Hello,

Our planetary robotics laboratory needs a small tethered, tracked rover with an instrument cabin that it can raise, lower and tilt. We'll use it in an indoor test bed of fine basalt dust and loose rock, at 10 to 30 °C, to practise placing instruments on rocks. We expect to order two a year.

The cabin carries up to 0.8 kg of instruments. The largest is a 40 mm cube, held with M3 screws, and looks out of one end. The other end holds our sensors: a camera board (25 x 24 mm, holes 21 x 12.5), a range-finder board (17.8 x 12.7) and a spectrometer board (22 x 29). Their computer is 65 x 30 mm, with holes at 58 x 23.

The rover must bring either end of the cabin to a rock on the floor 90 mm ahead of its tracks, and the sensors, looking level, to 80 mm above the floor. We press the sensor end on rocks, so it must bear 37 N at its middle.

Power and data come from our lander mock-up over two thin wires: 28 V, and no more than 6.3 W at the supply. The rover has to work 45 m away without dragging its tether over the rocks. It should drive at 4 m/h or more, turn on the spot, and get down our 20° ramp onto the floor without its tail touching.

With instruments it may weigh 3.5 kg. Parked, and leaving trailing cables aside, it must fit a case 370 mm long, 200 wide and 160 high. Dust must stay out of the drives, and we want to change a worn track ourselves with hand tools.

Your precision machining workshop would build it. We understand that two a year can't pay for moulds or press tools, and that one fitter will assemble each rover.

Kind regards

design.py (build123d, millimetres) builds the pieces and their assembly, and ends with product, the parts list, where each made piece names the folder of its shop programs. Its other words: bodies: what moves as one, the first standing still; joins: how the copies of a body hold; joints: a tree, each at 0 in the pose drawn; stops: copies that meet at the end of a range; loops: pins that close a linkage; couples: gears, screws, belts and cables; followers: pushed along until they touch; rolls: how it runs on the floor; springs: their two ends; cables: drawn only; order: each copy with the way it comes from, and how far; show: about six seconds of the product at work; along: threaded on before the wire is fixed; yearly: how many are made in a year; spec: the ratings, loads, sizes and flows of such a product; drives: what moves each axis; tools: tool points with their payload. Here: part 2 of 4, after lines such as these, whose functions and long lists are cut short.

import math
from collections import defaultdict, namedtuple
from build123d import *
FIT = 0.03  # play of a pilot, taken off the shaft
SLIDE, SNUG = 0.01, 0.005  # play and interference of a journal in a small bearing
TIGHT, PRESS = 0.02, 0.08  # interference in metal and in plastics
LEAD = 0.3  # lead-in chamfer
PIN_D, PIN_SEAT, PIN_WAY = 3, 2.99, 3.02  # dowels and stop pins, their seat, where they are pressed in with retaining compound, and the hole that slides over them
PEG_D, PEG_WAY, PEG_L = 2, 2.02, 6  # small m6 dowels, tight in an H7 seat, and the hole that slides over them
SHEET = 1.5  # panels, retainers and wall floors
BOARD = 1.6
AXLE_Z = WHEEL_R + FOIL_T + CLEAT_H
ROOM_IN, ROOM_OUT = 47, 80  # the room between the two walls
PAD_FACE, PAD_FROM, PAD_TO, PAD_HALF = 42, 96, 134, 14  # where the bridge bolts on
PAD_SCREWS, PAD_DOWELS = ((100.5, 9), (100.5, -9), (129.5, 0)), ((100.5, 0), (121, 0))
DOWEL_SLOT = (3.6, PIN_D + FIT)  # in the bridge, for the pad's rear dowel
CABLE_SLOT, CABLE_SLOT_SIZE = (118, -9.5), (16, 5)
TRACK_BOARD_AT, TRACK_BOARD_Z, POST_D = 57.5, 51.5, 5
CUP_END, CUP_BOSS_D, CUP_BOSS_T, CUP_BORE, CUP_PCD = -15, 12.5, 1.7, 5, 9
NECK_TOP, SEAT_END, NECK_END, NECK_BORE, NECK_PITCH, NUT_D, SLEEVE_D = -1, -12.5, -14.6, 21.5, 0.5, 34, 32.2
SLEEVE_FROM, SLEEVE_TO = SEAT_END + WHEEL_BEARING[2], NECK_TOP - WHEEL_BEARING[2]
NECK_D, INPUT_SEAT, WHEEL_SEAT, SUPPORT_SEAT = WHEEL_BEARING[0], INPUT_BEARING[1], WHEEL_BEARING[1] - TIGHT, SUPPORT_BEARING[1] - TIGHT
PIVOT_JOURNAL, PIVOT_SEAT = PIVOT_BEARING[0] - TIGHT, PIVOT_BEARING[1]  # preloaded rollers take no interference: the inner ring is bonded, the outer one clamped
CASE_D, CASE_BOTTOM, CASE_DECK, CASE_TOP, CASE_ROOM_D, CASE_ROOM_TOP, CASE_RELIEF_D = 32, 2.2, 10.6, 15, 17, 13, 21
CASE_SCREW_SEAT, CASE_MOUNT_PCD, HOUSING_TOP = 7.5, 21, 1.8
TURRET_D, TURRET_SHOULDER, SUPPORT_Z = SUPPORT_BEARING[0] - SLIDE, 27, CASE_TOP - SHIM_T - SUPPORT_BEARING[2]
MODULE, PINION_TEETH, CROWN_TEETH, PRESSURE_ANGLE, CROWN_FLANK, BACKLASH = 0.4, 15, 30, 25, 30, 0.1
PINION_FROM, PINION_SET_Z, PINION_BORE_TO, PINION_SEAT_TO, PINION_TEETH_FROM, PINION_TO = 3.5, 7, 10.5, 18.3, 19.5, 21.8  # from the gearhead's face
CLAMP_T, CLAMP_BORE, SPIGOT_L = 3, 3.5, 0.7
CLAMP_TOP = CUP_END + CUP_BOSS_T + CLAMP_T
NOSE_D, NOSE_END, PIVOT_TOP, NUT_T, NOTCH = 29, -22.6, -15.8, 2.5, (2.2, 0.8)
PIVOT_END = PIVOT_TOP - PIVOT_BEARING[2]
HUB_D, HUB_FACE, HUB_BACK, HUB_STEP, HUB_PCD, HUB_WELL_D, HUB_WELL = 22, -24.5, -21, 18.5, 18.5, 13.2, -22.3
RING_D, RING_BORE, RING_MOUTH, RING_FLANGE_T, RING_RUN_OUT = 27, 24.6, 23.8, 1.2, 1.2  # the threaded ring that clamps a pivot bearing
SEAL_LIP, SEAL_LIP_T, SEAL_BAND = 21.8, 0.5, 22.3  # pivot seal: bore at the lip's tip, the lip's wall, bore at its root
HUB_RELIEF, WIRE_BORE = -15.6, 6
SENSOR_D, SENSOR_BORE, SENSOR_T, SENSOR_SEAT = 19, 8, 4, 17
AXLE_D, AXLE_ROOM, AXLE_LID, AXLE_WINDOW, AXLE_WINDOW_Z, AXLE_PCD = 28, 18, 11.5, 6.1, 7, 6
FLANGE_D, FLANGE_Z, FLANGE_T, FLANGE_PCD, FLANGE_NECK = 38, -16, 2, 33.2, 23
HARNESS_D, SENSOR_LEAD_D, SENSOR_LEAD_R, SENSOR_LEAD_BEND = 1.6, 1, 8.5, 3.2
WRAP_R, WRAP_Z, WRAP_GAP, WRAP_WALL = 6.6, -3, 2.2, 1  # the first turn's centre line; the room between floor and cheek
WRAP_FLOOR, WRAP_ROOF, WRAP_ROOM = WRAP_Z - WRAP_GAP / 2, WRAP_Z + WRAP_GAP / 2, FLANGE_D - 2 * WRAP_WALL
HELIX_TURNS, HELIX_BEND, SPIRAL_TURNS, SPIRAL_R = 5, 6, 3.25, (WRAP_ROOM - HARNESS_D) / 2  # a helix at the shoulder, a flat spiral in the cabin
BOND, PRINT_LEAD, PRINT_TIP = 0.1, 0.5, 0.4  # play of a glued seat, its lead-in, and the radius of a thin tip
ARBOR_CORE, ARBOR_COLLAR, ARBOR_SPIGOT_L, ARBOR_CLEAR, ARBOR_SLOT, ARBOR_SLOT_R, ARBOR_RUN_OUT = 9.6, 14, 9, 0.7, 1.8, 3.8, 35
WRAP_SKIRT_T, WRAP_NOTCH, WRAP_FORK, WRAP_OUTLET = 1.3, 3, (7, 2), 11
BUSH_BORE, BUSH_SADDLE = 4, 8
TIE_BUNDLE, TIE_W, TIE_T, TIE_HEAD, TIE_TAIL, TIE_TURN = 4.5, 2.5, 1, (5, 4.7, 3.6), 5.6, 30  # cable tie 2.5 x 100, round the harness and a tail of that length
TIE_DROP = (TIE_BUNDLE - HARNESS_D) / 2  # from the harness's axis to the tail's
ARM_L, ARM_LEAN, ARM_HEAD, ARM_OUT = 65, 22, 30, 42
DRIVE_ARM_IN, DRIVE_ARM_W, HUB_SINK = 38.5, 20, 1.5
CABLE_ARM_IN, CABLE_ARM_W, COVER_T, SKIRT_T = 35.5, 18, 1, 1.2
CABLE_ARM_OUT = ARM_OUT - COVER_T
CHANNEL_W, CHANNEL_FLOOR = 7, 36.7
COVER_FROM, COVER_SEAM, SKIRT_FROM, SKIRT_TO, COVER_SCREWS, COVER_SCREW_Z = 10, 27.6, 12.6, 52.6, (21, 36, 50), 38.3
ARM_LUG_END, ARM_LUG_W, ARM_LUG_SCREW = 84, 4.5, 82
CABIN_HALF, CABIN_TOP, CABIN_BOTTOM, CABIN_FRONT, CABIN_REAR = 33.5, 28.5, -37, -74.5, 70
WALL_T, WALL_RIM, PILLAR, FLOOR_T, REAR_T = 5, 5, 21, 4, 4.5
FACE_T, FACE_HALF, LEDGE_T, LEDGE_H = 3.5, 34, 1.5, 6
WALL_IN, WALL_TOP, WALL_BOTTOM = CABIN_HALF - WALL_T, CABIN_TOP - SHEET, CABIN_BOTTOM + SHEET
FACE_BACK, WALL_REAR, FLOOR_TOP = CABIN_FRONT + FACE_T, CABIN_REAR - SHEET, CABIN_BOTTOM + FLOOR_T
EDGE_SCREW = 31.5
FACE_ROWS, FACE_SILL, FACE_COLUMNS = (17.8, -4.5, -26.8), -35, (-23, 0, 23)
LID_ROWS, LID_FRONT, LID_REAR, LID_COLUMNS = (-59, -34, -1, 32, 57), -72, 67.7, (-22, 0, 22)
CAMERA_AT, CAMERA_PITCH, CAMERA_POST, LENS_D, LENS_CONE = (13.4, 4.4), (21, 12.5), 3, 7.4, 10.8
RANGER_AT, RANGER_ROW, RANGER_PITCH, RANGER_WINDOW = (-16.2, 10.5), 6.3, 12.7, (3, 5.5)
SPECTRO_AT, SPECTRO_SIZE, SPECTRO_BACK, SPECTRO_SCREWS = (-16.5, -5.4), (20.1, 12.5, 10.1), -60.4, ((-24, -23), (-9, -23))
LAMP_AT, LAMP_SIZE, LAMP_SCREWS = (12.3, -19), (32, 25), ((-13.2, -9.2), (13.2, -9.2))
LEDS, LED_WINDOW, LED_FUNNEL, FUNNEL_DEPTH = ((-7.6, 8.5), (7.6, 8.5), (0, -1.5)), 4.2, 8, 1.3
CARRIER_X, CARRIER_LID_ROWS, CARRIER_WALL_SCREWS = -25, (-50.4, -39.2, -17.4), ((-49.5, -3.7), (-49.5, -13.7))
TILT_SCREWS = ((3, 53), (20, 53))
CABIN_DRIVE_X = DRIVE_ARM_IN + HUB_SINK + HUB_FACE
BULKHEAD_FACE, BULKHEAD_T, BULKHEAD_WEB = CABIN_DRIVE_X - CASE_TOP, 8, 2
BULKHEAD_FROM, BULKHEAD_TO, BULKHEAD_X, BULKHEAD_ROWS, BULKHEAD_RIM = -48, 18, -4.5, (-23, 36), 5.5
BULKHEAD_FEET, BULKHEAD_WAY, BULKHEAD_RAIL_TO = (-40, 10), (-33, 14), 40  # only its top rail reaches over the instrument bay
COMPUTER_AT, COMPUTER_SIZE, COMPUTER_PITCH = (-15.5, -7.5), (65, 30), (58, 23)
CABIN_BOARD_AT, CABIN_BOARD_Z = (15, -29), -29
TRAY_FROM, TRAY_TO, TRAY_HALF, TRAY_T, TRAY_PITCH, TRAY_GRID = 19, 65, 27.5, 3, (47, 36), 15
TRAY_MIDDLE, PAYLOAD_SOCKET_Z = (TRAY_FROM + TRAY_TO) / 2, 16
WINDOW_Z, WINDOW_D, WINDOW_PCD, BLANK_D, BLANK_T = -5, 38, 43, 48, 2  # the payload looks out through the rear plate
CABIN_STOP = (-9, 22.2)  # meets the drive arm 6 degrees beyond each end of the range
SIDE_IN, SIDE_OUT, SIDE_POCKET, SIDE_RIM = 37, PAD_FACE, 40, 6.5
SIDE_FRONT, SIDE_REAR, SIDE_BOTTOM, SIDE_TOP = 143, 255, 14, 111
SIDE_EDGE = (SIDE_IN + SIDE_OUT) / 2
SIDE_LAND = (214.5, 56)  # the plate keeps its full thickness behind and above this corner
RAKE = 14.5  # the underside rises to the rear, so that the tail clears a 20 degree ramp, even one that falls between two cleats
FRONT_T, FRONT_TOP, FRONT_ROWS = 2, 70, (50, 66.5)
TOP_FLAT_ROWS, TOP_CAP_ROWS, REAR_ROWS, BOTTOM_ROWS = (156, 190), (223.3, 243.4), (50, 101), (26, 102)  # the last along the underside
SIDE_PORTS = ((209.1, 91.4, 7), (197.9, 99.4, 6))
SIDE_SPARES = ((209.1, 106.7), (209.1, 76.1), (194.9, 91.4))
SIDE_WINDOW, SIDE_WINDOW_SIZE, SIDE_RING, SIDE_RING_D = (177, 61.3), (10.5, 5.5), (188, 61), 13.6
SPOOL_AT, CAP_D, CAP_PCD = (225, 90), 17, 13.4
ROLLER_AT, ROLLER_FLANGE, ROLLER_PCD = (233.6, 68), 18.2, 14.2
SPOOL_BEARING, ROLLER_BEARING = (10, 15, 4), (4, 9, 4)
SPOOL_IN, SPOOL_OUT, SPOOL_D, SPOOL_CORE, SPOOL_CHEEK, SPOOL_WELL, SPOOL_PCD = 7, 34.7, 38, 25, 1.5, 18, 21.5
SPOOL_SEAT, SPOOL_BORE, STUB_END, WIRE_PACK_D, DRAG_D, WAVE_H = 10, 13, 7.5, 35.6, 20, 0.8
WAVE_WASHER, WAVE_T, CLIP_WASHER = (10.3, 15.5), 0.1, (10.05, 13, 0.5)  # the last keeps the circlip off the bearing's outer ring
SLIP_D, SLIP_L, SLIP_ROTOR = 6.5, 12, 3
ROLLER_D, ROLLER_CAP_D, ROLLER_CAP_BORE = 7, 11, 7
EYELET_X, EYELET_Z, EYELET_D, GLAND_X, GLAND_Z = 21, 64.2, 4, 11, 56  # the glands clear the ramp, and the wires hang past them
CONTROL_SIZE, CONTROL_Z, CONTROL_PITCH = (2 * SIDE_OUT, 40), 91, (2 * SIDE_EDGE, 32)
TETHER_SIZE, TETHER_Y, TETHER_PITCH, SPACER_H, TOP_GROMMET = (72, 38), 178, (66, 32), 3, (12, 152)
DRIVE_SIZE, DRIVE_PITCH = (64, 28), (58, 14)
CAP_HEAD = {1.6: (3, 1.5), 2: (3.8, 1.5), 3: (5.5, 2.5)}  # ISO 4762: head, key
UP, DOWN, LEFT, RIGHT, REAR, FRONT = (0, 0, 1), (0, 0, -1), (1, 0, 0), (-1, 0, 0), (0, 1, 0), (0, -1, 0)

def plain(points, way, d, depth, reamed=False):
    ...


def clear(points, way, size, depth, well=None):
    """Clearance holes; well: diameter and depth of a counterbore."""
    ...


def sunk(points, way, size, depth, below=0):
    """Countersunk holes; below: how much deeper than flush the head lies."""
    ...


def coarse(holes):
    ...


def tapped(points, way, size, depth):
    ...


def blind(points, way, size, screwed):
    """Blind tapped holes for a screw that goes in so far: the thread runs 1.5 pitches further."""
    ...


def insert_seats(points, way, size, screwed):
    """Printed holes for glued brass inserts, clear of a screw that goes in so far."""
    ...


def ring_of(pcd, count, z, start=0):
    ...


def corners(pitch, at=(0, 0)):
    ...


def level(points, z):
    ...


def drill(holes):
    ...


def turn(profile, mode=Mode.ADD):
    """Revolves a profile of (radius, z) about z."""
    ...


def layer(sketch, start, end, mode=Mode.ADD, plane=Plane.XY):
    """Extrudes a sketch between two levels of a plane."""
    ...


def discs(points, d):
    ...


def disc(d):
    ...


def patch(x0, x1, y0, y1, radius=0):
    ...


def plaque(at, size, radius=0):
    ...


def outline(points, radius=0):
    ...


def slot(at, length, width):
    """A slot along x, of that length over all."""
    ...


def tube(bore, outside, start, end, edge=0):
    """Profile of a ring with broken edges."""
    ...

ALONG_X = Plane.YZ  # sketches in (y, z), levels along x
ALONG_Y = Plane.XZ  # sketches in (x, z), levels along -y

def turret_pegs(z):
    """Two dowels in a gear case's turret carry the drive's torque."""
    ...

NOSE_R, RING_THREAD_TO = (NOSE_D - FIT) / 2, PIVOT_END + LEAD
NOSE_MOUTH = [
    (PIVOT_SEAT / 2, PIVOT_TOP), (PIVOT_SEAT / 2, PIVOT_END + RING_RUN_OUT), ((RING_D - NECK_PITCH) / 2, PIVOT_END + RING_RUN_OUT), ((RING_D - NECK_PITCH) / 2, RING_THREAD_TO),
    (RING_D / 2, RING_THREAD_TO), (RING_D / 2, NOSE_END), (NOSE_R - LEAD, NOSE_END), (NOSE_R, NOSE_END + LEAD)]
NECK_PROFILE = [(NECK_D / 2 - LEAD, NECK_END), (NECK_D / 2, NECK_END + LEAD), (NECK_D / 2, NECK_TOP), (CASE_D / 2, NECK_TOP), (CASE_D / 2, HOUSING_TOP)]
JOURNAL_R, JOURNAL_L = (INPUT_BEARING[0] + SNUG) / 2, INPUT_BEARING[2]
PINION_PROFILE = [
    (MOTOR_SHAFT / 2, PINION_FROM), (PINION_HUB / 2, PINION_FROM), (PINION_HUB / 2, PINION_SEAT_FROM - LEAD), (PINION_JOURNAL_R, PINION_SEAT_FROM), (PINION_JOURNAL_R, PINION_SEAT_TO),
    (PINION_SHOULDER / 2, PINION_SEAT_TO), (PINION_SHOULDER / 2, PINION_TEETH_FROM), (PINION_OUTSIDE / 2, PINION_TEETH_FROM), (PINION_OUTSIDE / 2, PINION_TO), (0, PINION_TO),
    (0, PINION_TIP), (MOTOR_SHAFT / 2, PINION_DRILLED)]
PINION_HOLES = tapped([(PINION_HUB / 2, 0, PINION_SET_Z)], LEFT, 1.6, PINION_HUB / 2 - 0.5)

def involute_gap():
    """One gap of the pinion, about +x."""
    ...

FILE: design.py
def make_pinion():
    """Its own bearing, right behind the teeth, takes their force: of 15 N at the shoulder's stall, 4 N reach the gearhead's shaft."""
    # Only the teeth are hardened; their backlash takes up what the quench moves, and the journal is ground afterwards.
    with BuildSketch() as gaps:
        with PolarLocations(0, PINION_TEETH, 180 / PINION_TEETH):
            add(involute_gap())
    with BuildPart() as pinion:
        turn(PINION_PROFILE)
        layer(gaps.sketch, PINION_TEETH_FROM, PINION_TO, Mode.SUBTRACT)
        drill(PINION_HOLES)
    return pinion.part


CLAMP_BOTTOM = CLAMP_TOP - CLAMP_T
CLAMP_PROFILE = [
    (CLAMP_BORE / 2, CLAMP_BOTTOM - SPIGOT_L), ((CUP_BORE - FIT) / 2, CLAMP_BOTTOM - SPIGOT_L), ((CUP_BORE - FIT) / 2, CLAMP_BOTTOM), (CUP_BOSS_D / 2, CLAMP_BOTTOM), (CUP_BOSS_D / 2, CLAMP_TOP),
    (INPUT_SEAT / 2 + 0.15, CLAMP_TOP), (INPUT_SEAT / 2, CLAMP_TOP - 0.15), (INPUT_SEAT / 2, CLAMP_TOP - JOURNAL_L), (CLAMP_BORE / 2, CLAMP_TOP - JOURNAL_L)]
CLAMP_HOLES = tapped(ring_of(CUP_PCD, 6, CLAMP_TOP), UP, 2, CLAMP_T)


def make_clamp_ring():
    """Lies in the cup, takes the output screws and carries the lower input bearing."""
    with BuildPart() as ring:
        turn(CLAMP_PROFILE)
        drill(CLAMP_HOLES)
    return ring.part


def spanner_notches(z):
    layer(patch(-NOSE_D, NOSE_D, -NOTCH[0] / 2, NOTCH[0] / 2), z, z + NOTCH[1], Mode.SUBTRACT)


NUT_PROFILE = tube(NECK_D, NUT_D, SEAT_END - NUT_T, SEAT_END)
SLEEVE_PROFILE = tube(NECK_D + 0.1, SLEEVE_D, SLEEVE_FROM, SLEEVE_TO)
SEAL_D, SEAL_FROM = RING_BORE + PRESS, NOSE_END + RING_FLANGE_T
RING_PROFILE = [(RING_MOUTH / 2, NOSE_END), (RING_D / 2, NOSE_END), (RING_D / 2, PIVOT_END), (RING_BORE / 2, PIVOT_END), (RING_BORE / 2, SEAL_FROM), (RING_MOUTH / 2, SEAL_FROM)]
SEAL_PROFILE = [
    (SEAL_LIP / 2, NOSE_END), (SEAL_LIP / 2 + SEAL_LIP_T, NOSE_END), (SEAL_BAND / 2 + SEAL_LIP_T, SEAL_FROM), (SEAL_D / 2, SEAL_FROM), (SEAL_D / 2, PIVOT_END),
    (SEAL_BAND / 2, PIVOT_END), (SEAL_BAND / 2, SEAL_FROM)]


def make_neck_nut():
    with BuildPart() as nut:
        turn(NUT_PROFILE)
        spanner_notches(SEAT_END - NUT_T)
    return nut.part


def make_bearing_ring():
    """Screws into a nose, clamps the pivot bearing's outer ring, and holds the seal."""
    with BuildPart() as ring:
        turn(RING_PROFILE)
        spanner_notches(NOSE_END)
    return ring.part


def make_neck_sleeve():
    """Lies between the inner rings of a wheel's two bearings."""
    with BuildPart() as sleeve:
        turn(SLEEVE_PROFILE)
    return sleeve.part


def make_pivot_seal():
    """Its band is shut in between the bearing and its ring. Its conical lip stands free in the ring's mouth and wipes the hub; drawn unbent"""
    with BuildPart() as seal:
        turn(SEAL_PROFILE)
    return seal.part


HUB_OUTSIDE = [
    (PIVOT_JOURNAL / 2 - LEAD, HUB_RELIEF), (PIVOT_JOURNAL / 2, HUB_RELIEF - LEAD), (PIVOT_JOURNAL / 2, PIVOT_END), (HUB_STEP / 2, PIVOT_END), (HUB_STEP / 2, HUB_BACK),
    ((HUB_D - FIT) / 2 - LEAD, HUB_BACK), ((HUB_D - FIT) / 2, HUB_BACK - LEAD), ((HUB_D - FIT) / 2, HUB_FACE + LEAD), ((HUB_D - FIT) / 2 - LEAD, HUB_FACE)]
OUTPUT_HUB_PROFILE = [
    (0, CUP_END + SPIGOT_L), ((CUP_BORE - FIT) / 2, CUP_END + SPIGOT_L), ((CUP_BORE - FIT) / 2, CUP_END), (CUP_BOSS_D / 2, CUP_END), (CUP_BOSS_D / 2, HUB_RELIEF),
    *HUB_OUTSIDE, (HUB_WELL_D / 2, HUB_FACE), (HUB_WELL_D / 2, HUB_WELL), (0, HUB_WELL)]
STUB_TOP, STUB_R = NECK_END + SENSOR_T + 0.6, (SENSOR_BORE - FIT) / 2
HOLLOW_HUB_PROFILE = [
    (WIRE_BORE / 2, STUB_TOP - LEAD), (WIRE_BORE / 2 + LEAD, STUB_TOP), (STUB_R - LEAD, STUB_TOP), (STUB_R, STUB_TOP - LEAD), (STUB_R, HUB_RELIEF),
    *HUB_OUTSIDE, (WIRE_BORE / 2 + 1.5, HUB_FACE), (WIRE_BORE / 2, HUB_FACE + 1.5)]
HUB_ARM_HOLES = tapped(ring_of(HUB_PCD, 4, HUB_FACE), DOWN, 2, HUB_BACK - HUB_FACE + 0.2)
HUB_CUP_HOLES = clear(ring_of(CUP_PCD, 6, HUB_WELL), DOWN, 2, CUP_END - HUB_WELL)


def make_output_hub():
    with BuildPart() as hub:
        turn(OUTPUT_HUB_PROFILE)
        drill(HUB_ARM_HOLES + HUB_CUP_HOLES)
    return hub.part


def make_hollow_hub():
    with BuildPart() as hub:
        turn(HOLLOW_HUB_PROFILE)
        drill(HUB_ARM_HOLES)
    return hub.part


SENSOR_TOP = NECK_END + SENSOR_T
AXLE_PROFILE = [
    *NOSE_MOUTH, (NOSE_R, NECK_END), *NECK_PROFILE, (AXLE_D / 2, HOUSING_TOP), (AXLE_D / 2, CASE_DECK), (TURRET_SHOULDER / 2, CASE_DECK), (TURRET_SHOULDER / 2, SUPPORT_Z),
    (TURRET_D / 2, SUPPORT_Z), (TURRET_D / 2, CASE_TOP - LEAD), (TURRET_D / 2 - LEAD, CASE_TOP), (0, CASE_TOP), (0, AXLE_LID), (AXLE_ROOM / 2, AXLE_LID),
    (AXLE_ROOM / 2, SENSOR_TOP), (SENSOR_D / 2, SENSOR_TOP), (SENSOR_D / 2, NECK_END), (FLANGE_NECK / 2, NECK_END), (FLANGE_NECK / 2, PIVOT_TOP)]
AXLE_HOLES = [*tapped(ring_of(AXLE_PCD, 3, CASE_TOP, 30), UP, 2, CASE_TOP - AXLE_LID), *plain([(AXLE_D / 2, 0, AXLE_WINDOW_Z)], LEFT, AXLE_WINDOW, 7)]


def make_idler_axle():
    """Carries the right idler and its support wheel, the cable arm's bearing, the shoulder's angle sensor and the harness's helix."""
    with BuildPart() as axle:
        turn(AXLE_PROFILE)
        drill(AXLE_HOLES)
    return axle.part


PIVOT_HOUSING_PROFILE = [
    *NOSE_MOUTH, (NOSE_R, FLANGE_Z), (FLANGE_D / 2, FLANGE_Z), (FLANGE_D / 2, FLANGE_Z + FLANGE_T), (FLANGE_NECK / 2, FLANGE_Z + FLANGE_T),
    (FLANGE_NECK / 2, SENSOR_TOP), (SENSOR_D / 2 + LEAD, SENSOR_TOP), (SENSOR_D / 2, SENSOR_TOP - LEAD), (SENSOR_D / 2, NECK_END), (SENSOR_SEAT / 2, NECK_END),
    (SENSOR_SEAT / 2, PIVOT_TOP + 0.4), (FLANGE_NECK / 2, PIVOT_TOP + 0.4), (FLANGE_NECK / 2, PIVOT_TOP)]
PIVOT_HOUSING_HOLES = clear(ring_of(FLANGE_PCD, 3, FLANGE_Z + FLANGE_T), UP, 2, FLANGE_T)


def make_pivot_housing():
    with BuildPart() as housing:
        turn(PIVOT_HOUSING_PROFILE)
        drill(PIVOT_HOUSING_HOLES)
    return housing.part


ARBOR_SLOT_AT = (WRAP_R - ARBOR_SLOT_R, 0)


def arbor_section(d):
    """A disc with the slot that leads the harness out of the hub's bore into the wrap's first turn."""
    with BuildLine() as way:
        CenterArc(ARBOR_SLOT_AT, ARBOR_SLOT_R, 180, 180)
        CenterArc((0, 0), WRAP_R, 0, ARBOR_RUN_OUT)
    with BuildSketch() as section:
        Circle(d / 2)
        for arc in way.edges():
            SlotArc(arc, ARBOR_SLOT, mode=Mode.SUBTRACT)
        fillet([v for v in section.vertices() if v.Y < -PRINT_TIP and abs(math.hypot(v.X, v.Y) - d / 2) < 0.01], PRINT_TIP)
    return section.sketch


def arbor(top):
    """Spigot, collar and core. The harness is potted in the slot, so that it turns with the hub, and the core keeps its turns at 3.5 diameters' radius or more."""
    # Potting and spigot take neutral-cure silicone, so that the arbor can be pushed out from the arm's side.
    r, end = (WIRE_BORE - BOND) / 2, STUB_TOP - ARBOR_SPIGOT_L
    layer(arbor_section(2 * r), end, STUB_TOP)
    layer(arbor_section(ARBOR_COLLAR), STUB_TOP, WRAP_FLOOR)
    layer(disc(ARBOR_CORE), WRAP_FLOOR, top)
    turn([(r - PRINT_LEAD, end), (r + PRINT_LEAD, end), (r + PRINT_LEAD, end + 2 * PRINT_LEAD)], Mode.SUBTRACT)


def make_shoulder_arbor():
    with BuildPart() as part:
        arbor(AXLE_LID - ARBOR_CLEAR)
    return part.part


def make_cabin_arbor():  # its cheek shuts the wrap cup
    with BuildPart() as part:
        arbor(WRAP_ROOF)
        layer(disc(WRAP_ROOM - 2 * ARBOR_CLEAR), WRAP_ROOF, WRAP_ROOF + WRAP_WALL)
    return part.part


def tie_tail(y, z, start, end):
    """A round tail along x, with a flat on which a cable tie clamps the harness; y, z: the harness's axis."""
    layer(discs([(y, z - TIE_DROP)], TIE_BUNDLE) - plaque((y, z), (TIE_BUNDLE, HARNESS_D)), start, end, plane=ALONG_X)


WRAP_KEY_HOLES = clear(level([hole.at for hole in PIVOT_HOUSING_HOLES], WRAP_FLOOR), UP, 2, WRAP_WALL)


def make_wrap_cup():
    """Holds the cabin's spiral. Its skirt is bonded with epoxy on the pivot housing, and its fork takes a screw's head; a key reaches the screws through its floor"""
    seat, under, skirt = FLANGE_Z + FLANGE_T, WRAP_FLOOR - WRAP_WALL, FLANGE_NECK / 2 + BOND
    way_in, way_out = WRAP_ROOM / 2 - ARBOR_SLOT, WRAP_ROOM / 2
    with BuildSketch() as room:
        add(disc(WRAP_ROOM))
        add(patch(-WRAP_OUTLET, 0, way_in, way_out))
        fillet(room.vertices().sort_by_distance((-WRAP_OUTLET / 2, way_in))[0], PRINT_TIP)
    with BuildPart() as cup:
        layer(disc(FLANGE_D) + patch(-WRAP_OUTLET, 0, way_in - WRAP_WALL, way_out + WRAP_WALL), under, WRAP_ROOF + WRAP_WALL)
        layer(room.sketch, WRAP_FLOOR, WRAP_ROOF + WRAP_WALL, Mode.SUBTRACT)
        layer(disc(ARBOR_COLLAR + 2 * ARBOR_CLEAR), under, WRAP_FLOOR, Mode.SUBTRACT)
        layer(disc(2 * (skirt + WRAP_SKIRT_T)), seat, under)
        layer(patch(skirt, FLANGE_PCD / 2, -WRAP_FORK[0] / 2, WRAP_FORK[0] / 2), seat, seat + WRAP_FORK[1])
        layer(discs([PIVOT_HOUSING_HOLES[0].at], CAP_HEAD[2][0] + 2 * LEAD), seat, seat + WRAP_FORK[1], Mode.SUBTRACT)
        turn([(0, seat), (skirt + PRINT_LEAD, seat), (skirt, seat + PRINT_LEAD), (skirt, under), (0, under)], Mode.SUBTRACT)
        layer(patch(-FLANGE_D / 2, 0, -WRAP_NOTCH / 2, WRAP_NOTCH / 2), seat, under, Mode.SUBTRACT)  # for the angle sensor's lead
        tie_tail(SPIRAL_R, WRAP_Z, -WRAP_OUTLET - TIE_TAIL, TIE_W - WRAP_OUTLET)
        drill(WRAP_KEY_HOLES)
    return cup.part


BUSH_FACE = AXLE_D / 2 + WRAP_WALL


def make_cable_bush():
    """Lines the idler axle's window, where it is bonded with epoxy on its saddle. The helix's fixed end is tied to its tail"""
    d = AXLE_WINDOW - BOND
    with BuildPart() as bush:
        layer(patch(0, BUSH_FACE, -BUSH_SADDLE / 2, BUSH_SADDLE / 2) - disc(AXLE_D), AXLE_WINDOW_Z - TIE_DROP - TIE_BUNDLE / 2 - LEAD, AXLE_WINDOW_Z + d / 2 + BOND)
        layer(discs([(0, AXLE_WINDOW_Z)], d), AXLE_ROOM / 2, BUSH_FACE, plane=ALONG_X)
        chamfer(bush.faces().sort_by(Axis.X)[0].edges(), LEAD)
        layer(discs([(0, AXLE_WINDOW_Z)], BUSH_BORE), AXLE_ROOM / 2, BUSH_FACE, Mode.SUBTRACT, ALONG_X)
        tie_tail(0, AXLE_WINDOW_Z, BUSH_FACE, BUSH_FACE + TIE_TAIL)
    return bush.part


# ======== Arms
SHOULDER_HUB_FACE = ROOM_OUT - CASE_TOP + HUB_FACE
ARM_ENDS = [(0, 0), (ARM_L, 0)]


def at_head(points):
    return [(ARM_L + x, y, z) for x, y, z in points]


def arm_outline(width):
    with BuildSketch() as sketch:
        add(discs(ARM_ENDS, ARM_HEAD))
        add(patch(0, ARM_L, -width / 2, width / 2))
        fillet([v for v in sketch.vertices() if abs(abs(v.Y) - width / 2) < 0.01], 3)
    return sketch.sketch


DRIVE_ARM_FOOT = sunk(ring_of(HUB_PCD, 4, DRIVE_ARM_IN), DOWN, 2, ARM_OUT - DRIVE_ARM_IN)
DRIVE_ARM_HEAD = sunk(at_head(ring_of(HUB_PCD, 4, ARM_OUT)), UP, 2, ARM_OUT - DRIVE_ARM_IN)


def make_drive_arm():
    with BuildPart() as arm:
        layer(arm_outline(DRIVE_ARM_W), DRIVE_ARM_IN, ARM_OUT)
        layer(disc(HUB_D), SHOULDER_HUB_FACE, ARM_OUT, Mode.SUBTRACT)
        layer(discs(ARM_ENDS[1:], HUB_D), DRIVE_ARM_IN, DRIVE_ARM_IN + HUB_SINK, Mode.SUBTRACT)
        drill(DRIVE_ARM_FOOT + DRIVE_ARM_HEAD)
    return arm.part


CABLE_ARM_FOOT = sunk(ring_of(HUB_PCD, 4, CABLE_ARM_IN, 45), DOWN, 2, CABLE_ARM_OUT - CABLE_ARM_IN)
CABLE_ARM_HEAD = sunk(at_head(ring_of(HUB_PCD, 4, CABLE_ARM_OUT, 45)), UP, 2, CABLE_ARM_OUT - CABLE_ARM_IN, below=0.3)  # clear of the cover
CABLE_ARM_EDGE = [
    *[hole for j in (-1, 1) for hole in blind([(x, j * CABLE_ARM_W / 2, COVER_SCREW_Z) for x in COVER_SCREWS], (0, j, 0), 1.6, 4 - SKIRT_T)],
    *tapped([(ARM_LUG_SCREW, 0, COVER_SCREW_Z)], FRONT, 1.6, ARM_LUG_W)]


def make_cable_arm():
    with BuildPart() as arm:
        layer(discs(ARM_ENDS, ARM_HEAD), CABLE_ARM_IN, CABLE_ARM_OUT)
        layer(patch(0, ARM_L, -CABLE_ARM_W / 2, CABLE_ARM_W / 2), CABLE_ARM_IN, CABLE_ARM_OUT)
        layer(patch(ARM_L, ARM_LUG_END, 0, ARM_LUG_W), CABLE_ARM_IN, CABLE_ARM_OUT)
        layer(disc(HUB_D), SHOULDER_HUB_FACE, CABLE_ARM_OUT, Mode.SUBTRACT)
        layer(discs(ARM_ENDS[1:], HUB_D), CABLE_ARM_IN, CABLE_ARM_IN + HUB_SINK, Mode.SUBTRACT)
        layer(slot((ARM_L / 2, 0), ARM_L + CHANNEL_W, CHANNEL_W), CHANNEL_FLOOR, CABLE_ARM_OUT, Mode.SUBTRACT)
        drill(CABLE_ARM_FOOT + CABLE_ARM_HEAD + CABLE_ARM_EDGE)
    return arm.part


COVER_HALF = CABLE_ARM_W / 2 + SKIRT_T


def skirt_holes(places):
    return [hole for j in (-1, 1) for hole in sunk([(x, j * COVER_HALF, COVER_SCREW_Z) for x in places], (0, j, 0), 1.6, SKIRT_T)]


LOWER_COVER_HOLES = skirt_holes(COVER_SCREWS[:1])
UPPER_COVER_HOLES = coarse(skirt_holes(COVER_SCREWS[1:]) + sunk([(ARM_LUG_SCREW, -SKIRT_T, COVER_SCREW_Z)], FRONT, 1.6, SKIRT_T))


def skirts(start, end):
    for j in (-1, 1):
        layer(patch(start, end, j * CABLE_ARM_W / 2, j * COVER_HALF), CABLE_ARM_IN, CABLE_ARM_OUT)

def make_upper_arm_cover():
    with BuildPart() as cover:
        layer(discs(ARM_ENDS[1:], ARM_HEAD + 0.4), CABLE_ARM_OUT, ARM_OUT)
        layer(patch(COVER_SEAM + 0.15, ARM_L, -COVER_HALF, COVER_HALF), CABLE_ARM_OUT, ARM_OUT)
        layer(patch(ARM_L, ARM_LUG_END, -SKIRT_T, ARM_LUG_W), CABLE_ARM_OUT, ARM_OUT)
        skirts(COVER_SEAM + 0.15, SKIRT_TO)
        layer(patch(ARM_L + ARM_HEAD / 2 + 0.2, ARM_LUG_END, -SKIRT_T, 0), CABLE_ARM_IN, CABLE_ARM_OUT)
        chamfer(cover.faces().sort_by(Axis.Z)[-1].outer_wire().edges(), LEAD)
        drill(UPPER_COVER_HOLES)
    return cover.part


def make_lower_arm_cover():
    with BuildPart() as cover:
        layer(patch(COVER_FROM, COVER_SEAM - 0.15, -COVER_HALF, COVER_HALF), CABLE_ARM_OUT, ARM_OUT)
        skirts(SKIRT_FROM, COVER_SEAM - 0.15)
        chamfer(cover.faces().sort_by(Axis.Z)[-1].outer_wire().edges(), LEAD)
        layer(disc(HUB_D + 0.8), CABLE_ARM_OUT, ARM_OUT, Mode.SUBTRACT)
        drill(LOWER_COVER_HOLES)
    return cover.part


# ======== Cabin
FLOOR_ROWS, REAR_PLATE_ROWS = LID_ROWS[::2], FACE_ROWS[::2]
CARRIER_WALL_HOLES = sunk([(-CABIN_HALF, y, z) for y, z in CARRIER_WALL_SCREWS], RIGHT, 2, SHEET)


def cabin_wall_holes(side):
    x = side * EDGE_SCREW
    holes = [
        *blind([(x, y, WALL_TOP) for y in LID_ROWS], UP, 1.6, 2.5), *blind([(x, y, WALL_BOTTOM) for y in FLOOR_ROWS], DOWN, 1.6, 2.5),
        *blind([(x, FACE_BACK, z) for z in FACE_ROWS], FRONT, 1.6, 2.5), *blind([(x, WALL_REAR, z) for z in REAR_PLATE_ROWS], REAR, 1.6, 2.5)]
    if side > 0:
        return holes + plain([(WALL_IN, *CABIN_STOP)], RIGHT, PIN_SEAT, WALL_T, reamed=True)
    return holes + CARRIER_WALL_HOLES + blind([(-WALL_IN, y, z) for y, z, _ in ring_of(FLANGE_PCD, 3, 0)], LEFT, 2, 3)


def cabin_wall(side):
    front, rear, top, bottom = FACE_BACK + WALL_RIM, WALL_REAR - WALL_RIM, WALL_TOP - WALL_RIM, WALL_BOTTOM + WALL_RIM
    pocket = outline([(front, bottom), (rear, bottom), (rear, top), (PILLAR, top), (PILLAR, -PILLAR), (-PILLAR, -PILLAR), (-PILLAR, top), (front, top)], 3.5)
    with BuildPart() as wall:
        layer(patch(FACE_BACK, WALL_REAR, WALL_BOTTOM, WALL_TOP), side * WALL_IN, side * CABIN_HALF, plane=ALONG_X)
        layer(pocket, side * WALL_IN, side * (CABIN_HALF - SHEET), Mode.SUBTRACT, ALONG_X)
        layer(disc(NOSE_D), side * WALL_IN, side * CABIN_HALF, Mode.SUBTRACT, ALONG_X)
        if side > 0:
            layer(disc(NECK_D + 0.4), WALL_IN, CABIN_DRIVE_X - NECK_END + 0.2, Mode.SUBTRACT, ALONG_X)  # clears the neck of the drive's housing
        drill(cabin_wall_holes(side))
    return wall.part


def make_left_cabin_wall():
    return cabin_wall(1)


def make_right_cabin_wall():
    return cabin_wall(-1)


CABIN_POSTS = corners(DRIVE_PITCH[::-1], CABIN_BOARD_AT)
FLOOR_WALL_HOLES = {side: sunk([(side * EDGE_SCREW, y, CABIN_BOTTOM) for y in FLOOR_ROWS], DOWN, 1.6, SHEET) for side in (-1, 1)}
FLOOR_BULKHEAD_HOLES = sunk([(BULKHEAD_X, y, CABIN_BOTTOM) for y in BULKHEAD_FEET], DOWN, 2, FLOOR_T)
TRAY_POINTS = corners(TRAY_PITCH, (0, TRAY_MIDDLE))
FLOOR_TRAY_HOLES = sunk(level(TRAY_POINTS, CABIN_BOTTOM), DOWN, 2, FLOOR_T, below=0.8)
FLOOR_HOLES = [
    *FLOOR_WALL_HOLES[-1], *FLOOR_WALL_HOLES[1], *FLOOR_BULKHEAD_HOLES, *FLOOR_TRAY_HOLES, *blind(level(CABIN_POSTS, CABIN_BOARD_Z), UP, 2, 3.4),
    *blind([(x, FACE_BACK, FACE_SILL) for x in FACE_COLUMNS], FRONT, 1.6, 2.5)]


def make_cabin_floor():
    inside, front, rear, bay = WALL_IN - 3, FACE_BACK + WALL_RIM, WALL_REAR - WALL_RIM, TRAY_PITCH[0] / 2 - 4
    (_, first), (_, last) = CABIN_POSTS[:2]
    with BuildPart() as floor:
        layer(patch(-CABIN_HALF, CABIN_HALF, FACE_BACK, WALL_REAR), CABIN_BOTTOM, WALL_BOTTOM)
        layer(patch(-WALL_IN + FIT, WALL_IN - FIT, FACE_BACK, WALL_REAR), WALL_BOTTOM, FLOOR_TOP)
        layer(patch(-inside, BULKHEAD_FACE - BULKHEAD_T - 1, front, BULKHEAD_TO, 3.5), WALL_BOTTOM, FLOOR_TOP, Mode.SUBTRACT)
        for start, end in ((first + 4, last - 4), (last + 4, BULKHEAD_TO)):
            layer(patch(BULKHEAD_FACE + 1, inside, start, end, 3.5), WALL_BOTTOM, FLOOR_TOP, Mode.SUBTRACT)
        layer(patch(-bay, bay, TRAY_FROM + 3, rear, 3.5), WALL_BOTTOM, FLOOR_TOP, Mode.SUBTRACT)
        layer(discs(CABIN_POSTS, POST_D), FLOOR_TOP, CABIN_BOARD_Z)
        drill(FLOOR_HOLES)
    return floor.part


REAR_PLATE_SCREWS = sunk([(i * EDGE_SCREW, CABIN_REAR, z) for i in (-1, 1) for z in REAR_PLATE_ROWS], REAR, 1.6, SHEET)
WINDOW_POINTS = [(x, WINDOW_Z + z) for x, z, _ in ring_of(WINDOW_PCD, 3, 0, 90)]
WINDOW_SCREWS = sunk([(x, CABIN_REAR, z) for x, z in WINDOW_POINTS], REAR, 1.6, SHEET)
REAR_PLATE_HOLES = REAR_PLATE_SCREWS + WINDOW_SCREWS + blind([(x, LID_REAR, WALL_TOP) for x in LID_COLUMNS], UP, 1.6, 2.5)


def make_cabin_rear_plate():
    inner = CABIN_REAR - REAR_T
    with BuildPart() as plate:
        layer(patch(-CABIN_HALF, CABIN_HALF, CABIN_BOTTOM, WALL_TOP), -CABIN_REAR, -WALL_REAR, plane=ALONG_Y)
        layer(patch(-WALL_IN + FIT, WALL_IN - FIT, FLOOR_TOP + 0.2, WALL_TOP), -WALL_REAR, -inner, plane=ALONG_Y)
        layer(patch(-WALL_IN + 3, WALL_IN - 3, FLOOR_TOP + 3, WALL_TOP - WALL_RIM, 3.5), -WALL_REAR, -inner, Mode.SUBTRACT, ALONG_Y)
        layer(discs([(0, WINDOW_Z)], WINDOW_D), -CABIN_REAR, -WALL_REAR, Mode.SUBTRACT, ALONG_Y)
        drill(REAR_PLATE_HOLES)
    return plate.part


BLANK_HOLES = tapped([(x, WALL_REAR, z) for x, z in WINDOW_POINTS], REAR, 1.6, BLANK_T)


def make_window_blank():  # shuts the window while no instrument is fitted
    with BuildPart() as blank:
        layer(discs([(0, WINDOW_Z)], BLANK_D), -WALL_REAR, BLANK_T - WALL_REAR, plane=ALONG_Y)
        drill(BLANK_HOLES)
    return blank.part


LID_EDGE_HOLES = sunk(level([(i * EDGE_SCREW, y) for i in (-1, 1) for y in LID_ROWS] + [(x, LID_REAR) for x in LID_COLUMNS], CABIN_TOP), UP, 1.6, SHEET)
LID_FACE_HOLES = sunk([(x, LID_FRONT, CABIN_TOP) for x in LID_COLUMNS], UP, 1.6, SHEET)
LID_INNER_HOLES = sunk(level([(CARRIER_X, y) for y in CARRIER_LID_ROWS] + [(BULKHEAD_X, BULKHEAD_ROWS[1])], CABIN_TOP), UP, 2, SHEET)
LID_TILT_HOLES = sunk(level(TILT_SCREWS, CABIN_TOP), UP, 2, SHEET)
LID_CAP_HOLES = clear([(BULKHEAD_X, BULKHEAD_ROWS[0], CABIN_TOP)], UP, 2, SHEET)
LID_HOLES = LID_EDGE_HOLES + LID_FACE_HOLES + LID_INNER_HOLES + LID_TILT_HOLES + LID_CAP_HOLES


def make_cabin_lid():
    with BuildPart() as lid:
        layer(patch(-CABIN_HALF, CABIN_HALF, CABIN_FRONT + 0.3, CABIN_REAR, 0.5), WALL_TOP, CABIN_TOP)
        drill(LID_HOLES)
    return lid.part


def on_face(points):
    return [(x, CABIN_FRONT, z) for x, z in points]


CAMERA_SCREWS = corners(CAMERA_PITCH, (CAMERA_AT[0], CAMERA_AT[1] + CAMERA_PITCH[1] / 2))
RANGER_SCREWS = [(RANGER_AT[0] + i * RANGER_PITCH / 2, RANGER_ROW) for i in (-1, 1)]
FACE_EDGE_HOLES = coarse(sunk(on_face([(i * EDGE_SCREW, z) for i in (-1, 1) for z in FACE_ROWS] + [(x, FACE_SILL) for x in FACE_COLUMNS]), FRONT, 1.6, FACE_T))
FACE_CAMERA_HOLES = sunk(on_face(CAMERA_SCREWS), FRONT, 2, FACE_T + CAMERA_POST)
FACE_BOARD_HOLES = sunk(on_face(RANGER_SCREWS + [(LAMP_AT[0] + x, LAMP_AT[1] + z) for x, z in LAMP_SCREWS]), FRONT, 2, FACE_T)
FACE_LID_HOLES = insert_seats([(x, LID_FRONT, WALL_TOP) for x in LID_COLUMNS], UP, 1.6, 3.5)


def make_sensor_face():
    front, back = -CABIN_FRONT, -FACE_BACK
    with BuildPart() as face:
        layer(patch(-FACE_HALF, FACE_HALF, CABIN_BOTTOM, WALL_TOP), back, front, plane=ALONG_Y)
        fillet(face.edges().filter_by(Axis.Z).group_by(Axis.Y)[0], 0.8)
        layer(patch(-WALL_IN + 0.3, WALL_IN - 0.3, WALL_TOP - LEDGE_H, WALL_TOP), back - LEDGE_T, back, plane=ALONG_Y)
        layer(discs(CAMERA_SCREWS, POST_D), back - CAMERA_POST, back, plane=ALONG_Y)
        layer(discs([CAMERA_AT], LENS_D), back, front, Mode.SUBTRACT, ALONG_Y)
        loft([ALONG_Y.offset(front) * discs([CAMERA_AT], LENS_CONE), ALONG_Y.offset(front - FUNNEL_DEPTH) * discs([CAMERA_AT], LENS_D)], mode=Mode.SUBTRACT)
        layer(plaque(SPECTRO_AT, (SPECTRO_SIZE[0] + 0.6, SPECTRO_SIZE[1] + 0.6), 1.8), back, front, Mode.SUBTRACT, ALONG_Y)
        windows = [((LAMP_AT[0] + x, LAMP_AT[1] + z), (LED_WINDOW, LED_WINDOW)) for x, z in LEDS] + [(RANGER_AT, RANGER_WINDOW)]
        for at, size in windows:
            mouth = [s + LED_FUNNEL - LED_WINDOW for s in size]
            layer(plaque(at, size), back, front, Mode.SUBTRACT, ALONG_Y)
            loft([ALONG_Y.offset(front) * plaque(at, mouth), ALONG_Y.offset(front - FUNNEL_DEPTH) * plaque(at, size)], mode=Mode.SUBTRACT)
        drill(FACE_EDGE_HOLES + FACE_CAMERA_HOLES + FACE_BOARD_HOLES + FACE_LID_HOLES)
    return face.part


BULKHEAD_BACK = BULKHEAD_FACE - BULKHEAD_T
COMPUTER_POSTS = corners(COMPUTER_PITCH, COMPUTER_AT)
BULKHEAD_DRIVE_HOLES = clear([(BULKHEAD_FACE - BULKHEAD_WEB, -y, z) for y, z, _ in ring_of(CASE_MOUNT_PCD, 3, 0, 60)], RIGHT, 2, BULKHEAD_WEB)
BULKHEAD_HOLES = [
    *BULKHEAD_DRIVE_HOLES, *plain([(BULKHEAD_FACE - BULKHEAD_WEB, -y, z) for y, z, _ in turret_pegs(0)], RIGHT, PEG_WAY, BULKHEAD_WEB, reamed=True),
    *blind([(BULKHEAD_BACK, y, z) for y, z in COMPUTER_POSTS], RIGHT, 2, 3.4),
    *blind([(BULKHEAD_X, y, WALL_TOP) for y in BULKHEAD_ROWS], UP, 2, 3.5), *blind([(BULKHEAD_X, y, FLOOR_TOP) for y in BULKHEAD_FEET], DOWN, 2, 4)]


def make_bulkhead():  # carries the cabin's drive on one side and the computer on the other
    rail = WALL_TOP - BULKHEAD_RIM - 0.2
    with BuildSketch() as web:
        add(patch(BULKHEAD_FROM, BULKHEAD_TO, FLOOR_TOP, WALL_TOP))
        add(patch(BULKHEAD_TO, BULKHEAD_RAIL_TO, rail, WALL_TOP))
        fillet(web.vertices().sort_by_distance((BULKHEAD_TO, rail))[0], 3.2)
    with BuildPart() as bulkhead:
        layer(web.sketch, BULKHEAD_FACE - BULKHEAD_WEB, BULKHEAD_FACE, plane=ALONG_X)
        layer(patch(BULKHEAD_FROM, BULKHEAD_TO, FLOOR_TOP, FLOOR_TOP + BULKHEAD_RIM + 0.7), BULKHEAD_BACK, BULKHEAD_FACE, plane=ALONG_X)
        layer(patch(BULKHEAD_FROM, BULKHEAD_RAIL_TO, rail, WALL_TOP), BULKHEAD_BACK, BULKHEAD_FACE, plane=ALONG_X)
        layer(discs(COMPUTER_POSTS, POST_D), BULKHEAD_BACK, BULKHEAD_FACE, plane=ALONG_X)
        layer(discs([BULKHEAD_WAY], 8), BULKHEAD_BACK, BULKHEAD_FACE, Mode.SUBTRACT, ALONG_X)
        layer(discs([BULKHEAD_WAY], 12), BULKHEAD_BACK, BULKHEAD_FACE - SHEET, Mode.SUBTRACT, ALONG_X)
        drill(BULKHEAD_HOLES)
    return bulkhead.part


CARRIER_HOLES = [
    *insert_seats([(CARRIER_X, y, WALL_TOP) for y in CARRIER_LID_ROWS], UP, 2, 3.5), *insert_seats([(SHEET - CABIN_HALF, y, z) for y, z in CARRIER_WALL_SCREWS], RIGHT, 2, 4.5),
    *insert_seats([(x, SPECTRO_BACK, z) for x, z in SPECTRO_SCREWS], FRONT, 2, 3.4)]


def make_sensor_carrier():  # holds the spectrometer from the wall and the lid
    outside, inside, post = CARRIER_X - 3, CARRIER_X + 3, CARRIER_LID_ROWS[0]
    with BuildPart() as carrier:
        layer(patch(SPECTRO_BACK, post + 5, -18, 2), SHEET - CABIN_HALF, inside, plane=ALONG_X)
        layer(patch(SPECTRO_BACK, SPECTRO_BACK + 4, -27, 2), outside, SPECTRO_AT[0] + 11, plane=ALONG_X)
        layer(patch(post - 4, post + 5, 2, WALL_TOP), outside, inside, plane=ALONG_X)
        layer(patch(post, CARRIER_LID_ROWS[-1] + 3.5, WALL_TOP - 6.5, WALL_TOP), outside, inside, plane=ALONG_X)
        drill(CARRIER_HOLES)
    return carrier.part


TRAY_HOLES = [
    *tapped(level(TRAY_POINTS, FLOOR_TOP + TRAY_T), UP, 2, TRAY_T),
    *tapped([(i * TRAY_GRID, TRAY_MIDDLE + j * TRAY_GRID, FLOOR_TOP + TRAY_T) for i in (-1, 0, 1) for j in (-1, 0, 1)], UP, 3, TRAY_T)]


def make_instrument_tray():
    """The payload is bolted to its M3 holes on the bench; both slide in with the rear plate off, and are screwed from under the floor"""
    with BuildPart() as tray:
        layer(patch(-TRAY_HALF, TRAY_HALF, TRAY_FROM, TRAY_TO, 1.5), FLOOR_TOP, FLOOR_TOP + TRAY_T)
        drill(TRAY_HOLES)
    return tray.part


# ======== Tether bridge
CONTROL_ROWS = [CONTROL_Z + j * CONTROL_PITCH[1] / 2 for j in (-1, 1)]
UNDERSIDE = Plane((0, SIDE_FRONT, SIDE_BOTTOM), x_dir=LEFT, z_dir=Vector(UP).rotate(Axis.X, RAKE))


def underside_at(y, above=0):
    """A point of the raked underside, or of a line so far inside it."""
    return y, SIDE_BOTTOM + (y - SIDE_FRONT) * math.tan(math.radians(RAKE)) + above / math.cos(math.radians(RAKE))


def on_pad(side, points, x):
    """Places on a track frame's pad, as the bridge sees them."""
    return [(side * x, y, AXLE_Z + side * z) for y, z in points]


def foot_screws(side):
    return clear(on_pad(side, PAD_SCREWS, SIDE_IN), (-side, 0, 0), 3, SIDE_OUT - SIDE_IN, well=(6, 3))


def bridge_side_holes(side):
    x, outer, out, thick = side * SIDE_EDGE, side * SIDE_OUT, (side, 0, 0), SIDE_OUT - SIDE_IN
    ring = [(SIDE_RING[0] + y, SIDE_RING[1] + z) for y, z, _ in ring_of(SIDE_RING_D, 6, 0) if y > -SIDE_RING_D / 2 + 1]
    return [
        *foot_screws(side), *plain(on_pad(side, PAD_DOWELS[:1], SIDE_IN), (-side, 0, 0), PIN_WAY, thick, reamed=True),
        *plain([(outer, *SPOOL_AT)], out, SPOOL_BEARING[0], thick, reamed=True), *plain([(outer, *ROLLER_AT)], out, ROLLER_CAP_D, thick, reamed=True),
        *tapped([(outer, at[0] + side * y, at[1] + z) for at, pcd in ((SPOOL_AT, CAP_PCD), (ROLLER_AT, ROLLER_PCD)) for y, z, _ in ring_of(pcd, 3, 0, 90)], out, 1.6, thick),
        *[hole for y, z, d in SIDE_PORTS for hole in plain([(outer, y, z)], out, d, thick)],
        *tapped([(outer, y, z) for y, z in SIDE_SPARES], out, 2, thick), *plain([(outer, y, z) for y, z in ring], out, 2.5, thick),
        *blind([(x, SIDE_FRONT, z) for z in (*FRONT_ROWS, *CONTROL_ROWS)], FRONT, 2, 3.5), *blind([(x, SIDE_REAR, z) for z in REAR_ROWS], REAR, 2, 3.5),
        *blind([(x, y, SIDE_TOP) for y in TOP_FLAT_ROWS + TOP_CAP_ROWS], UP, 2, 3.5),
        *blind([UNDERSIDE.from_local_coords((x, run, 0)) for run in BOTTOM_ROWS], tuple(-UNDERSIDE.z_dir), 2, 3.5)]


def bridge_side(side):
    front, rear, top = SIDE_FRONT + SIDE_RIM, SIDE_REAR - SIDE_RIM, SIDE_TOP - SIDE_RIM
    pocket = outline([underside_at(front, SIDE_RIM), underside_at(rear, SIDE_RIM), (rear, SIDE_LAND[1]), SIDE_LAND, (SIDE_LAND[0], top), (front, top)], 3.5)
    way_y, way_z = CABLE_SLOT[0], AXLE_Z + side * CABLE_SLOT[1]
    groove_from, groove_to = way_y - CABLE_SLOT_SIZE[0] / 2, front + 8
    with BuildPart() as plate:
        layer(outline([underside_at(SIDE_FRONT), underside_at(SIDE_REAR), (SIDE_REAR, SIDE_TOP), (SIDE_FRONT, SIDE_TOP)]), side * SIDE_IN, side * SIDE_OUT, plane=ALONG_X)
        layer(patch(PAD_FROM, SIDE_FRONT + 5, AXLE_Z - PAD_HALF, AXLE_Z + PAD_HALF, 2), side * SIDE_IN, side * SIDE_OUT, plane=ALONG_X)
        layer(pocket, side * SIDE_IN, side * SIDE_POCKET, Mode.SUBTRACT, ALONG_X)
        layer(slot(((groove_from + groove_to) / 2, way_z), groove_to - groove_from, CABLE_SLOT_SIZE[1]), side * SIDE_IN, side * SIDE_POCKET, Mode.SUBTRACT, ALONG_X)
        layer(slot((way_y, way_z), *CABLE_SLOT_SIZE), side * SIDE_IN, side * SIDE_OUT, Mode.SUBTRACT, ALONG_X)
        layer(slot(on_pad(side, PAD_DOWELS, SIDE_IN)[1][1:], *DOWEL_SLOT), side * SIDE_IN, side * SIDE_OUT, Mode.SUBTRACT, ALONG_X)
        layer(plaque(SIDE_WINDOW, SIDE_WINDOW_SIZE, 1.1), side * SIDE_IN, side * SIDE_OUT, Mode.SUBTRACT, ALONG_X)
        drill(bridge_side_holes(side))
    return plate.part


def make_left_bridge_side():
    return bridge_side(1)


def make_right_bridge_side():
    return bridge_side(-1)


def both_edges(rows):
    return [(i * SIDE_EDGE, row) for i in (-1, 1) for row in rows]


FRONT_PANEL_HOLES = clear([(x, SIDE_FRONT - FRONT_T, z) for x, z in both_edges(FRONT_ROWS)], FRONT, 2, FRONT_T)


def make_front_panel():
    shoulder, narrow = AXLE_Z + PAD_HALF + 0.4, SIDE_IN - 0.2
    half = [(narrow, SIDE_BOTTOM), (narrow, shoulder), (SIDE_OUT, shoulder), (SIDE_OUT, FRONT_TOP)]
    with BuildPart() as panel:
        layer(outline(half + [(-x, z) for x, z in half[::-1]], 0.5), -SIDE_FRONT, FRONT_T - SIDE_FRONT, plane=ALONG_Y)
        drill(FRONT_PANEL_HOLES)
    return panel.part


BRIDGE_REAR, BRIDGE_TOP = SIDE_REAR + SHEET, SIDE_TOP + SHEET
REAR_PANEL_SCREWS = clear([(x, BRIDGE_REAR, z) for x, z in both_edges(REAR_ROWS)], REAR, 2, SHEET)
EYELET_HOLES = plain([(i * EYELET_X, BRIDGE_REAR, EYELET_Z) for i in (-1, 1)], REAR, EYELET_D + 0.1, SHEET)
GLAND_HOLES = plain([(i * GLAND_X, BRIDGE_REAR, GLAND_Z) for i in (-1, 1)], REAR, 12.3, SHEET)


def make_rear_panel():
    with BuildPart() as panel:
        layer(patch(-SIDE_OUT, SIDE_OUT, underside_at(BRIDGE_REAR)[1], SIDE_TOP, 0.5), -BRIDGE_REAR, -SIDE_REAR, plane=ALONG_Y)
        drill(REAR_PANEL_SCREWS + EYELET_HOLES + GLAND_HOLES)
    return panel.part


TOP_FLAT_HOLES = sunk(level(both_edges(TOP_FLAT_ROWS), BRIDGE_TOP), UP, 2, SHEET)
TOP_CAP_HOLES = clear(level(both_edges(TOP_CAP_ROWS), BRIDGE_TOP), UP, 2, SHEET)
TETHER_POSTS = corners(TETHER_PITCH, (0, TETHER_Y))
TOP_WAYS = [(i * TOP_GROMMET[0], TOP_GROMMET[1]) for i in (-1, 1)]
TOP_PANEL_HOLES = [*TOP_FLAT_HOLES, *TOP_CAP_HOLES, *clear(level(TETHER_POSTS, BRIDGE_TOP), UP, 2, SHEET), *plain(level(TOP_WAYS, BRIDGE_TOP), UP, 8, SHEET)]


def make_top_panel():
    with BuildPart() as panel:
        layer(patch(-SIDE_OUT, SIDE_OUT, SIDE_FRONT - BOARD, BRIDGE_REAR, 0.5), SIDE_TOP, BRIDGE_TOP)
        drill(TOP_PANEL_HOLES)
    return panel.part


BOTTOM_PANEL_HOLES = sunk(level(both_edges(BOTTOM_ROWS), -SHEET), DOWN, 2, SHEET)


def make_bottom_panel():  # drawn flat, from the underside's front end
    with BuildPart() as panel:
        layer(patch(-SIDE_OUT, SIDE_OUT, -FRONT_T, math.dist(underside_at(SIDE_FRONT), underside_at(BRIDGE_REAR)), 0.5), -SHEET, 0)
        drill(BOTTOM_PANEL_HOLES)
    return panel.part


# The spools and the roller are drawn with z outward from the middle plane.
CAP_TOP, STUB_D = SIDE_OUT + SHEET, SPOOL_BEARING[0] - SLIDE
CIRCLIP_T, CIRCLIP_GROOVE = 1, 9.6  # DIN 471
CIRCLIP_TO = SPOOL_SEAT - CLIP_WASHER[2]
SPOOL_AXLE_PROFILE = [
    (SLIP_D / 2, STUB_END), (STUB_D / 2 - LEAD, STUB_END), (STUB_D / 2, STUB_END + LEAD), (STUB_D / 2, CIRCLIP_TO - CIRCLIP_T - 0.1), (CIRCLIP_GROOVE / 2, CIRCLIP_TO - CIRCLIP_T - 0.1),
    (CIRCLIP_GROOVE / 2, CIRCLIP_TO), (STUB_D / 2, CIRCLIP_TO), (STUB_D / 2, SIDE_OUT), (CAP_D / 2 + 0.3, SIDE_OUT), (CAP_D / 2 + 0.3, CAP_TOP - LEAD), (CAP_D / 2, CAP_TOP),
    (SLIP_D / 2 + 1, CAP_TOP), (SLIP_D / 2, CAP_TOP - 1)]
SPOOL_AXLE_HOLES = sunk(ring_of(CAP_PCD, 3, CAP_TOP, 90), UP, 1.6, SHEET)


def make_spool_axle():
    with BuildPart() as axle:
        turn(SPOOL_AXLE_PROFILE)
        drill(SPOOL_AXLE_HOLES)
    return axle.part


SPOOL_SEAT_R, SPOOL_OUTER_SEAT = (SPOOL_BEARING[1] - PRESS) / 2, SPOOL_OUT - 0.7 - SPOOL_BEARING[2]
SPOOL_PROFILE = [
    (SPOOL_WELL / 2, SPOOL_IN), (SPOOL_D / 2, SPOOL_IN), (SPOOL_D / 2, SPOOL_IN + SPOOL_CHEEK), (SPOOL_CORE / 2, SPOOL_IN + SPOOL_CHEEK), (SPOOL_CORE / 2, SPOOL_OUT - SPOOL_CHEEK),
    (SPOOL_D / 2, SPOOL_OUT - SPOOL_CHEEK), (SPOOL_D / 2, SPOOL_OUT), (SPOOL_SEAT_R + LEAD, SPOOL_OUT), (SPOOL_SEAT_R, SPOOL_OUT - LEAD), (SPOOL_SEAT_R, SPOOL_OUTER_SEAT),
    (SPOOL_BORE / 2, SPOOL_OUTER_SEAT), (SPOOL_BORE / 2, SPOOL_SEAT + SPOOL_BEARING[2]), (SPOOL_SEAT_R, SPOOL_SEAT + SPOOL_BEARING[2]), (SPOOL_SEAT_R, SPOOL_SEAT + 2 * LEAD),
    (SPOOL_SEAT_R + LEAD, SPOOL_SEAT + LEAD), (SPOOL_WELL / 2, SPOOL_SEAT + LEAD)]
SPOOL_WIRE_HOLE = (0, SPOOL_CORE / 2 + 1.3, SPOOL_IN)
SPOOL_HOLES = [*blind(ring_of(SPOOL_PCD, 2, SPOOL_IN), DOWN, 1.6, 3.5), *plain([SPOOL_WIRE_HOLE], DOWN, 1.5, SPOOL_CHEEK)]


def make_spool():
    with BuildPart() as spool:
        turn(SPOOL_PROFILE)
        drill(SPOOL_HOLES)
    return spool.part


SPOOL_CAP_HOLES = sunk(ring_of(SPOOL_PCD, 2, SPOOL_IN - SHEET), DOWN, 1.6, SHEET)


def make_spool_cap():  # takes the slip ring's rotor round with the spool
    with BuildPart() as cap:
        turn(tube(SLIP_ROTOR + 0.2, SPOOL_CORE + 1, SPOOL_IN - SHEET, SPOOL_IN))
        drill(SPOOL_CAP_HOLES)
    return cap.part


def make_drag_disc():
    with BuildPart() as part:
        turn(tube(STUB_D + 0.3, DRAG_D, SPOOL_OUT, SIDE_IN - WAVE_H))
    return part.part


ROLLER_END, ROLLER_JOURNAL = SIDE_IN + ROLLER_BEARING[2], (ROLLER_BEARING[0] + SNUG) / 2
ROLLER_HALF = [(0, ROLLER_END), (ROLLER_JOURNAL - LEAD, ROLLER_END), (ROLLER_JOURNAL, ROLLER_END - LEAD), (ROLLER_JOURNAL, SIDE_IN), (2.7, SIDE_IN), (2.7, SIDE_IN - 1), (ROLLER_D / 2, SIDE_IN - 1.8)]
ROLLER_PROFILE = ROLLER_HALF + [(r, -z) for r, z in ROLLER_HALF[::-1]]


def make_guide_roller():
    with BuildPart() as roller:
        turn(ROLLER_PROFILE)
    return roller.part


ROLLER_SEAT_R, ROLLER_FLOAT = ROLLER_BEARING[1] / 2, ROLLER_END + 0.2  # the bearings slide in the caps
ROLLER_CAP_PROFILE = [
    (ROLLER_SEAT_R, SIDE_IN + 0.15), (ROLLER_SEAT_R + 0.15, SIDE_IN), ((ROLLER_CAP_D - FIT) / 2 - LEAD, SIDE_IN), ((ROLLER_CAP_D - FIT) / 2, SIDE_IN + LEAD), ((ROLLER_CAP_D - FIT) / 2, SIDE_OUT),
    (ROLLER_FLANGE / 2, SIDE_OUT), (ROLLER_FLANGE / 2, CAP_TOP - LEAD), (ROLLER_FLANGE / 2 - LEAD, CAP_TOP), (ROLLER_CAP_BORE / 2, CAP_TOP), (ROLLER_CAP_BORE / 2, ROLLER_FLOAT), (ROLLER_SEAT_R, ROLLER_FLOAT)]
ROLLER_CAP_HOLES = sunk(ring_of(ROLLER_PCD, 3, CAP_TOP, 90), UP, 1.6, SHEET)


def make_roller_cap():
    with BuildPart() as cap:
        turn(ROLLER_CAP_PROFILE)
        drill(ROLLER_CAP_HOLES)
    return cap.part
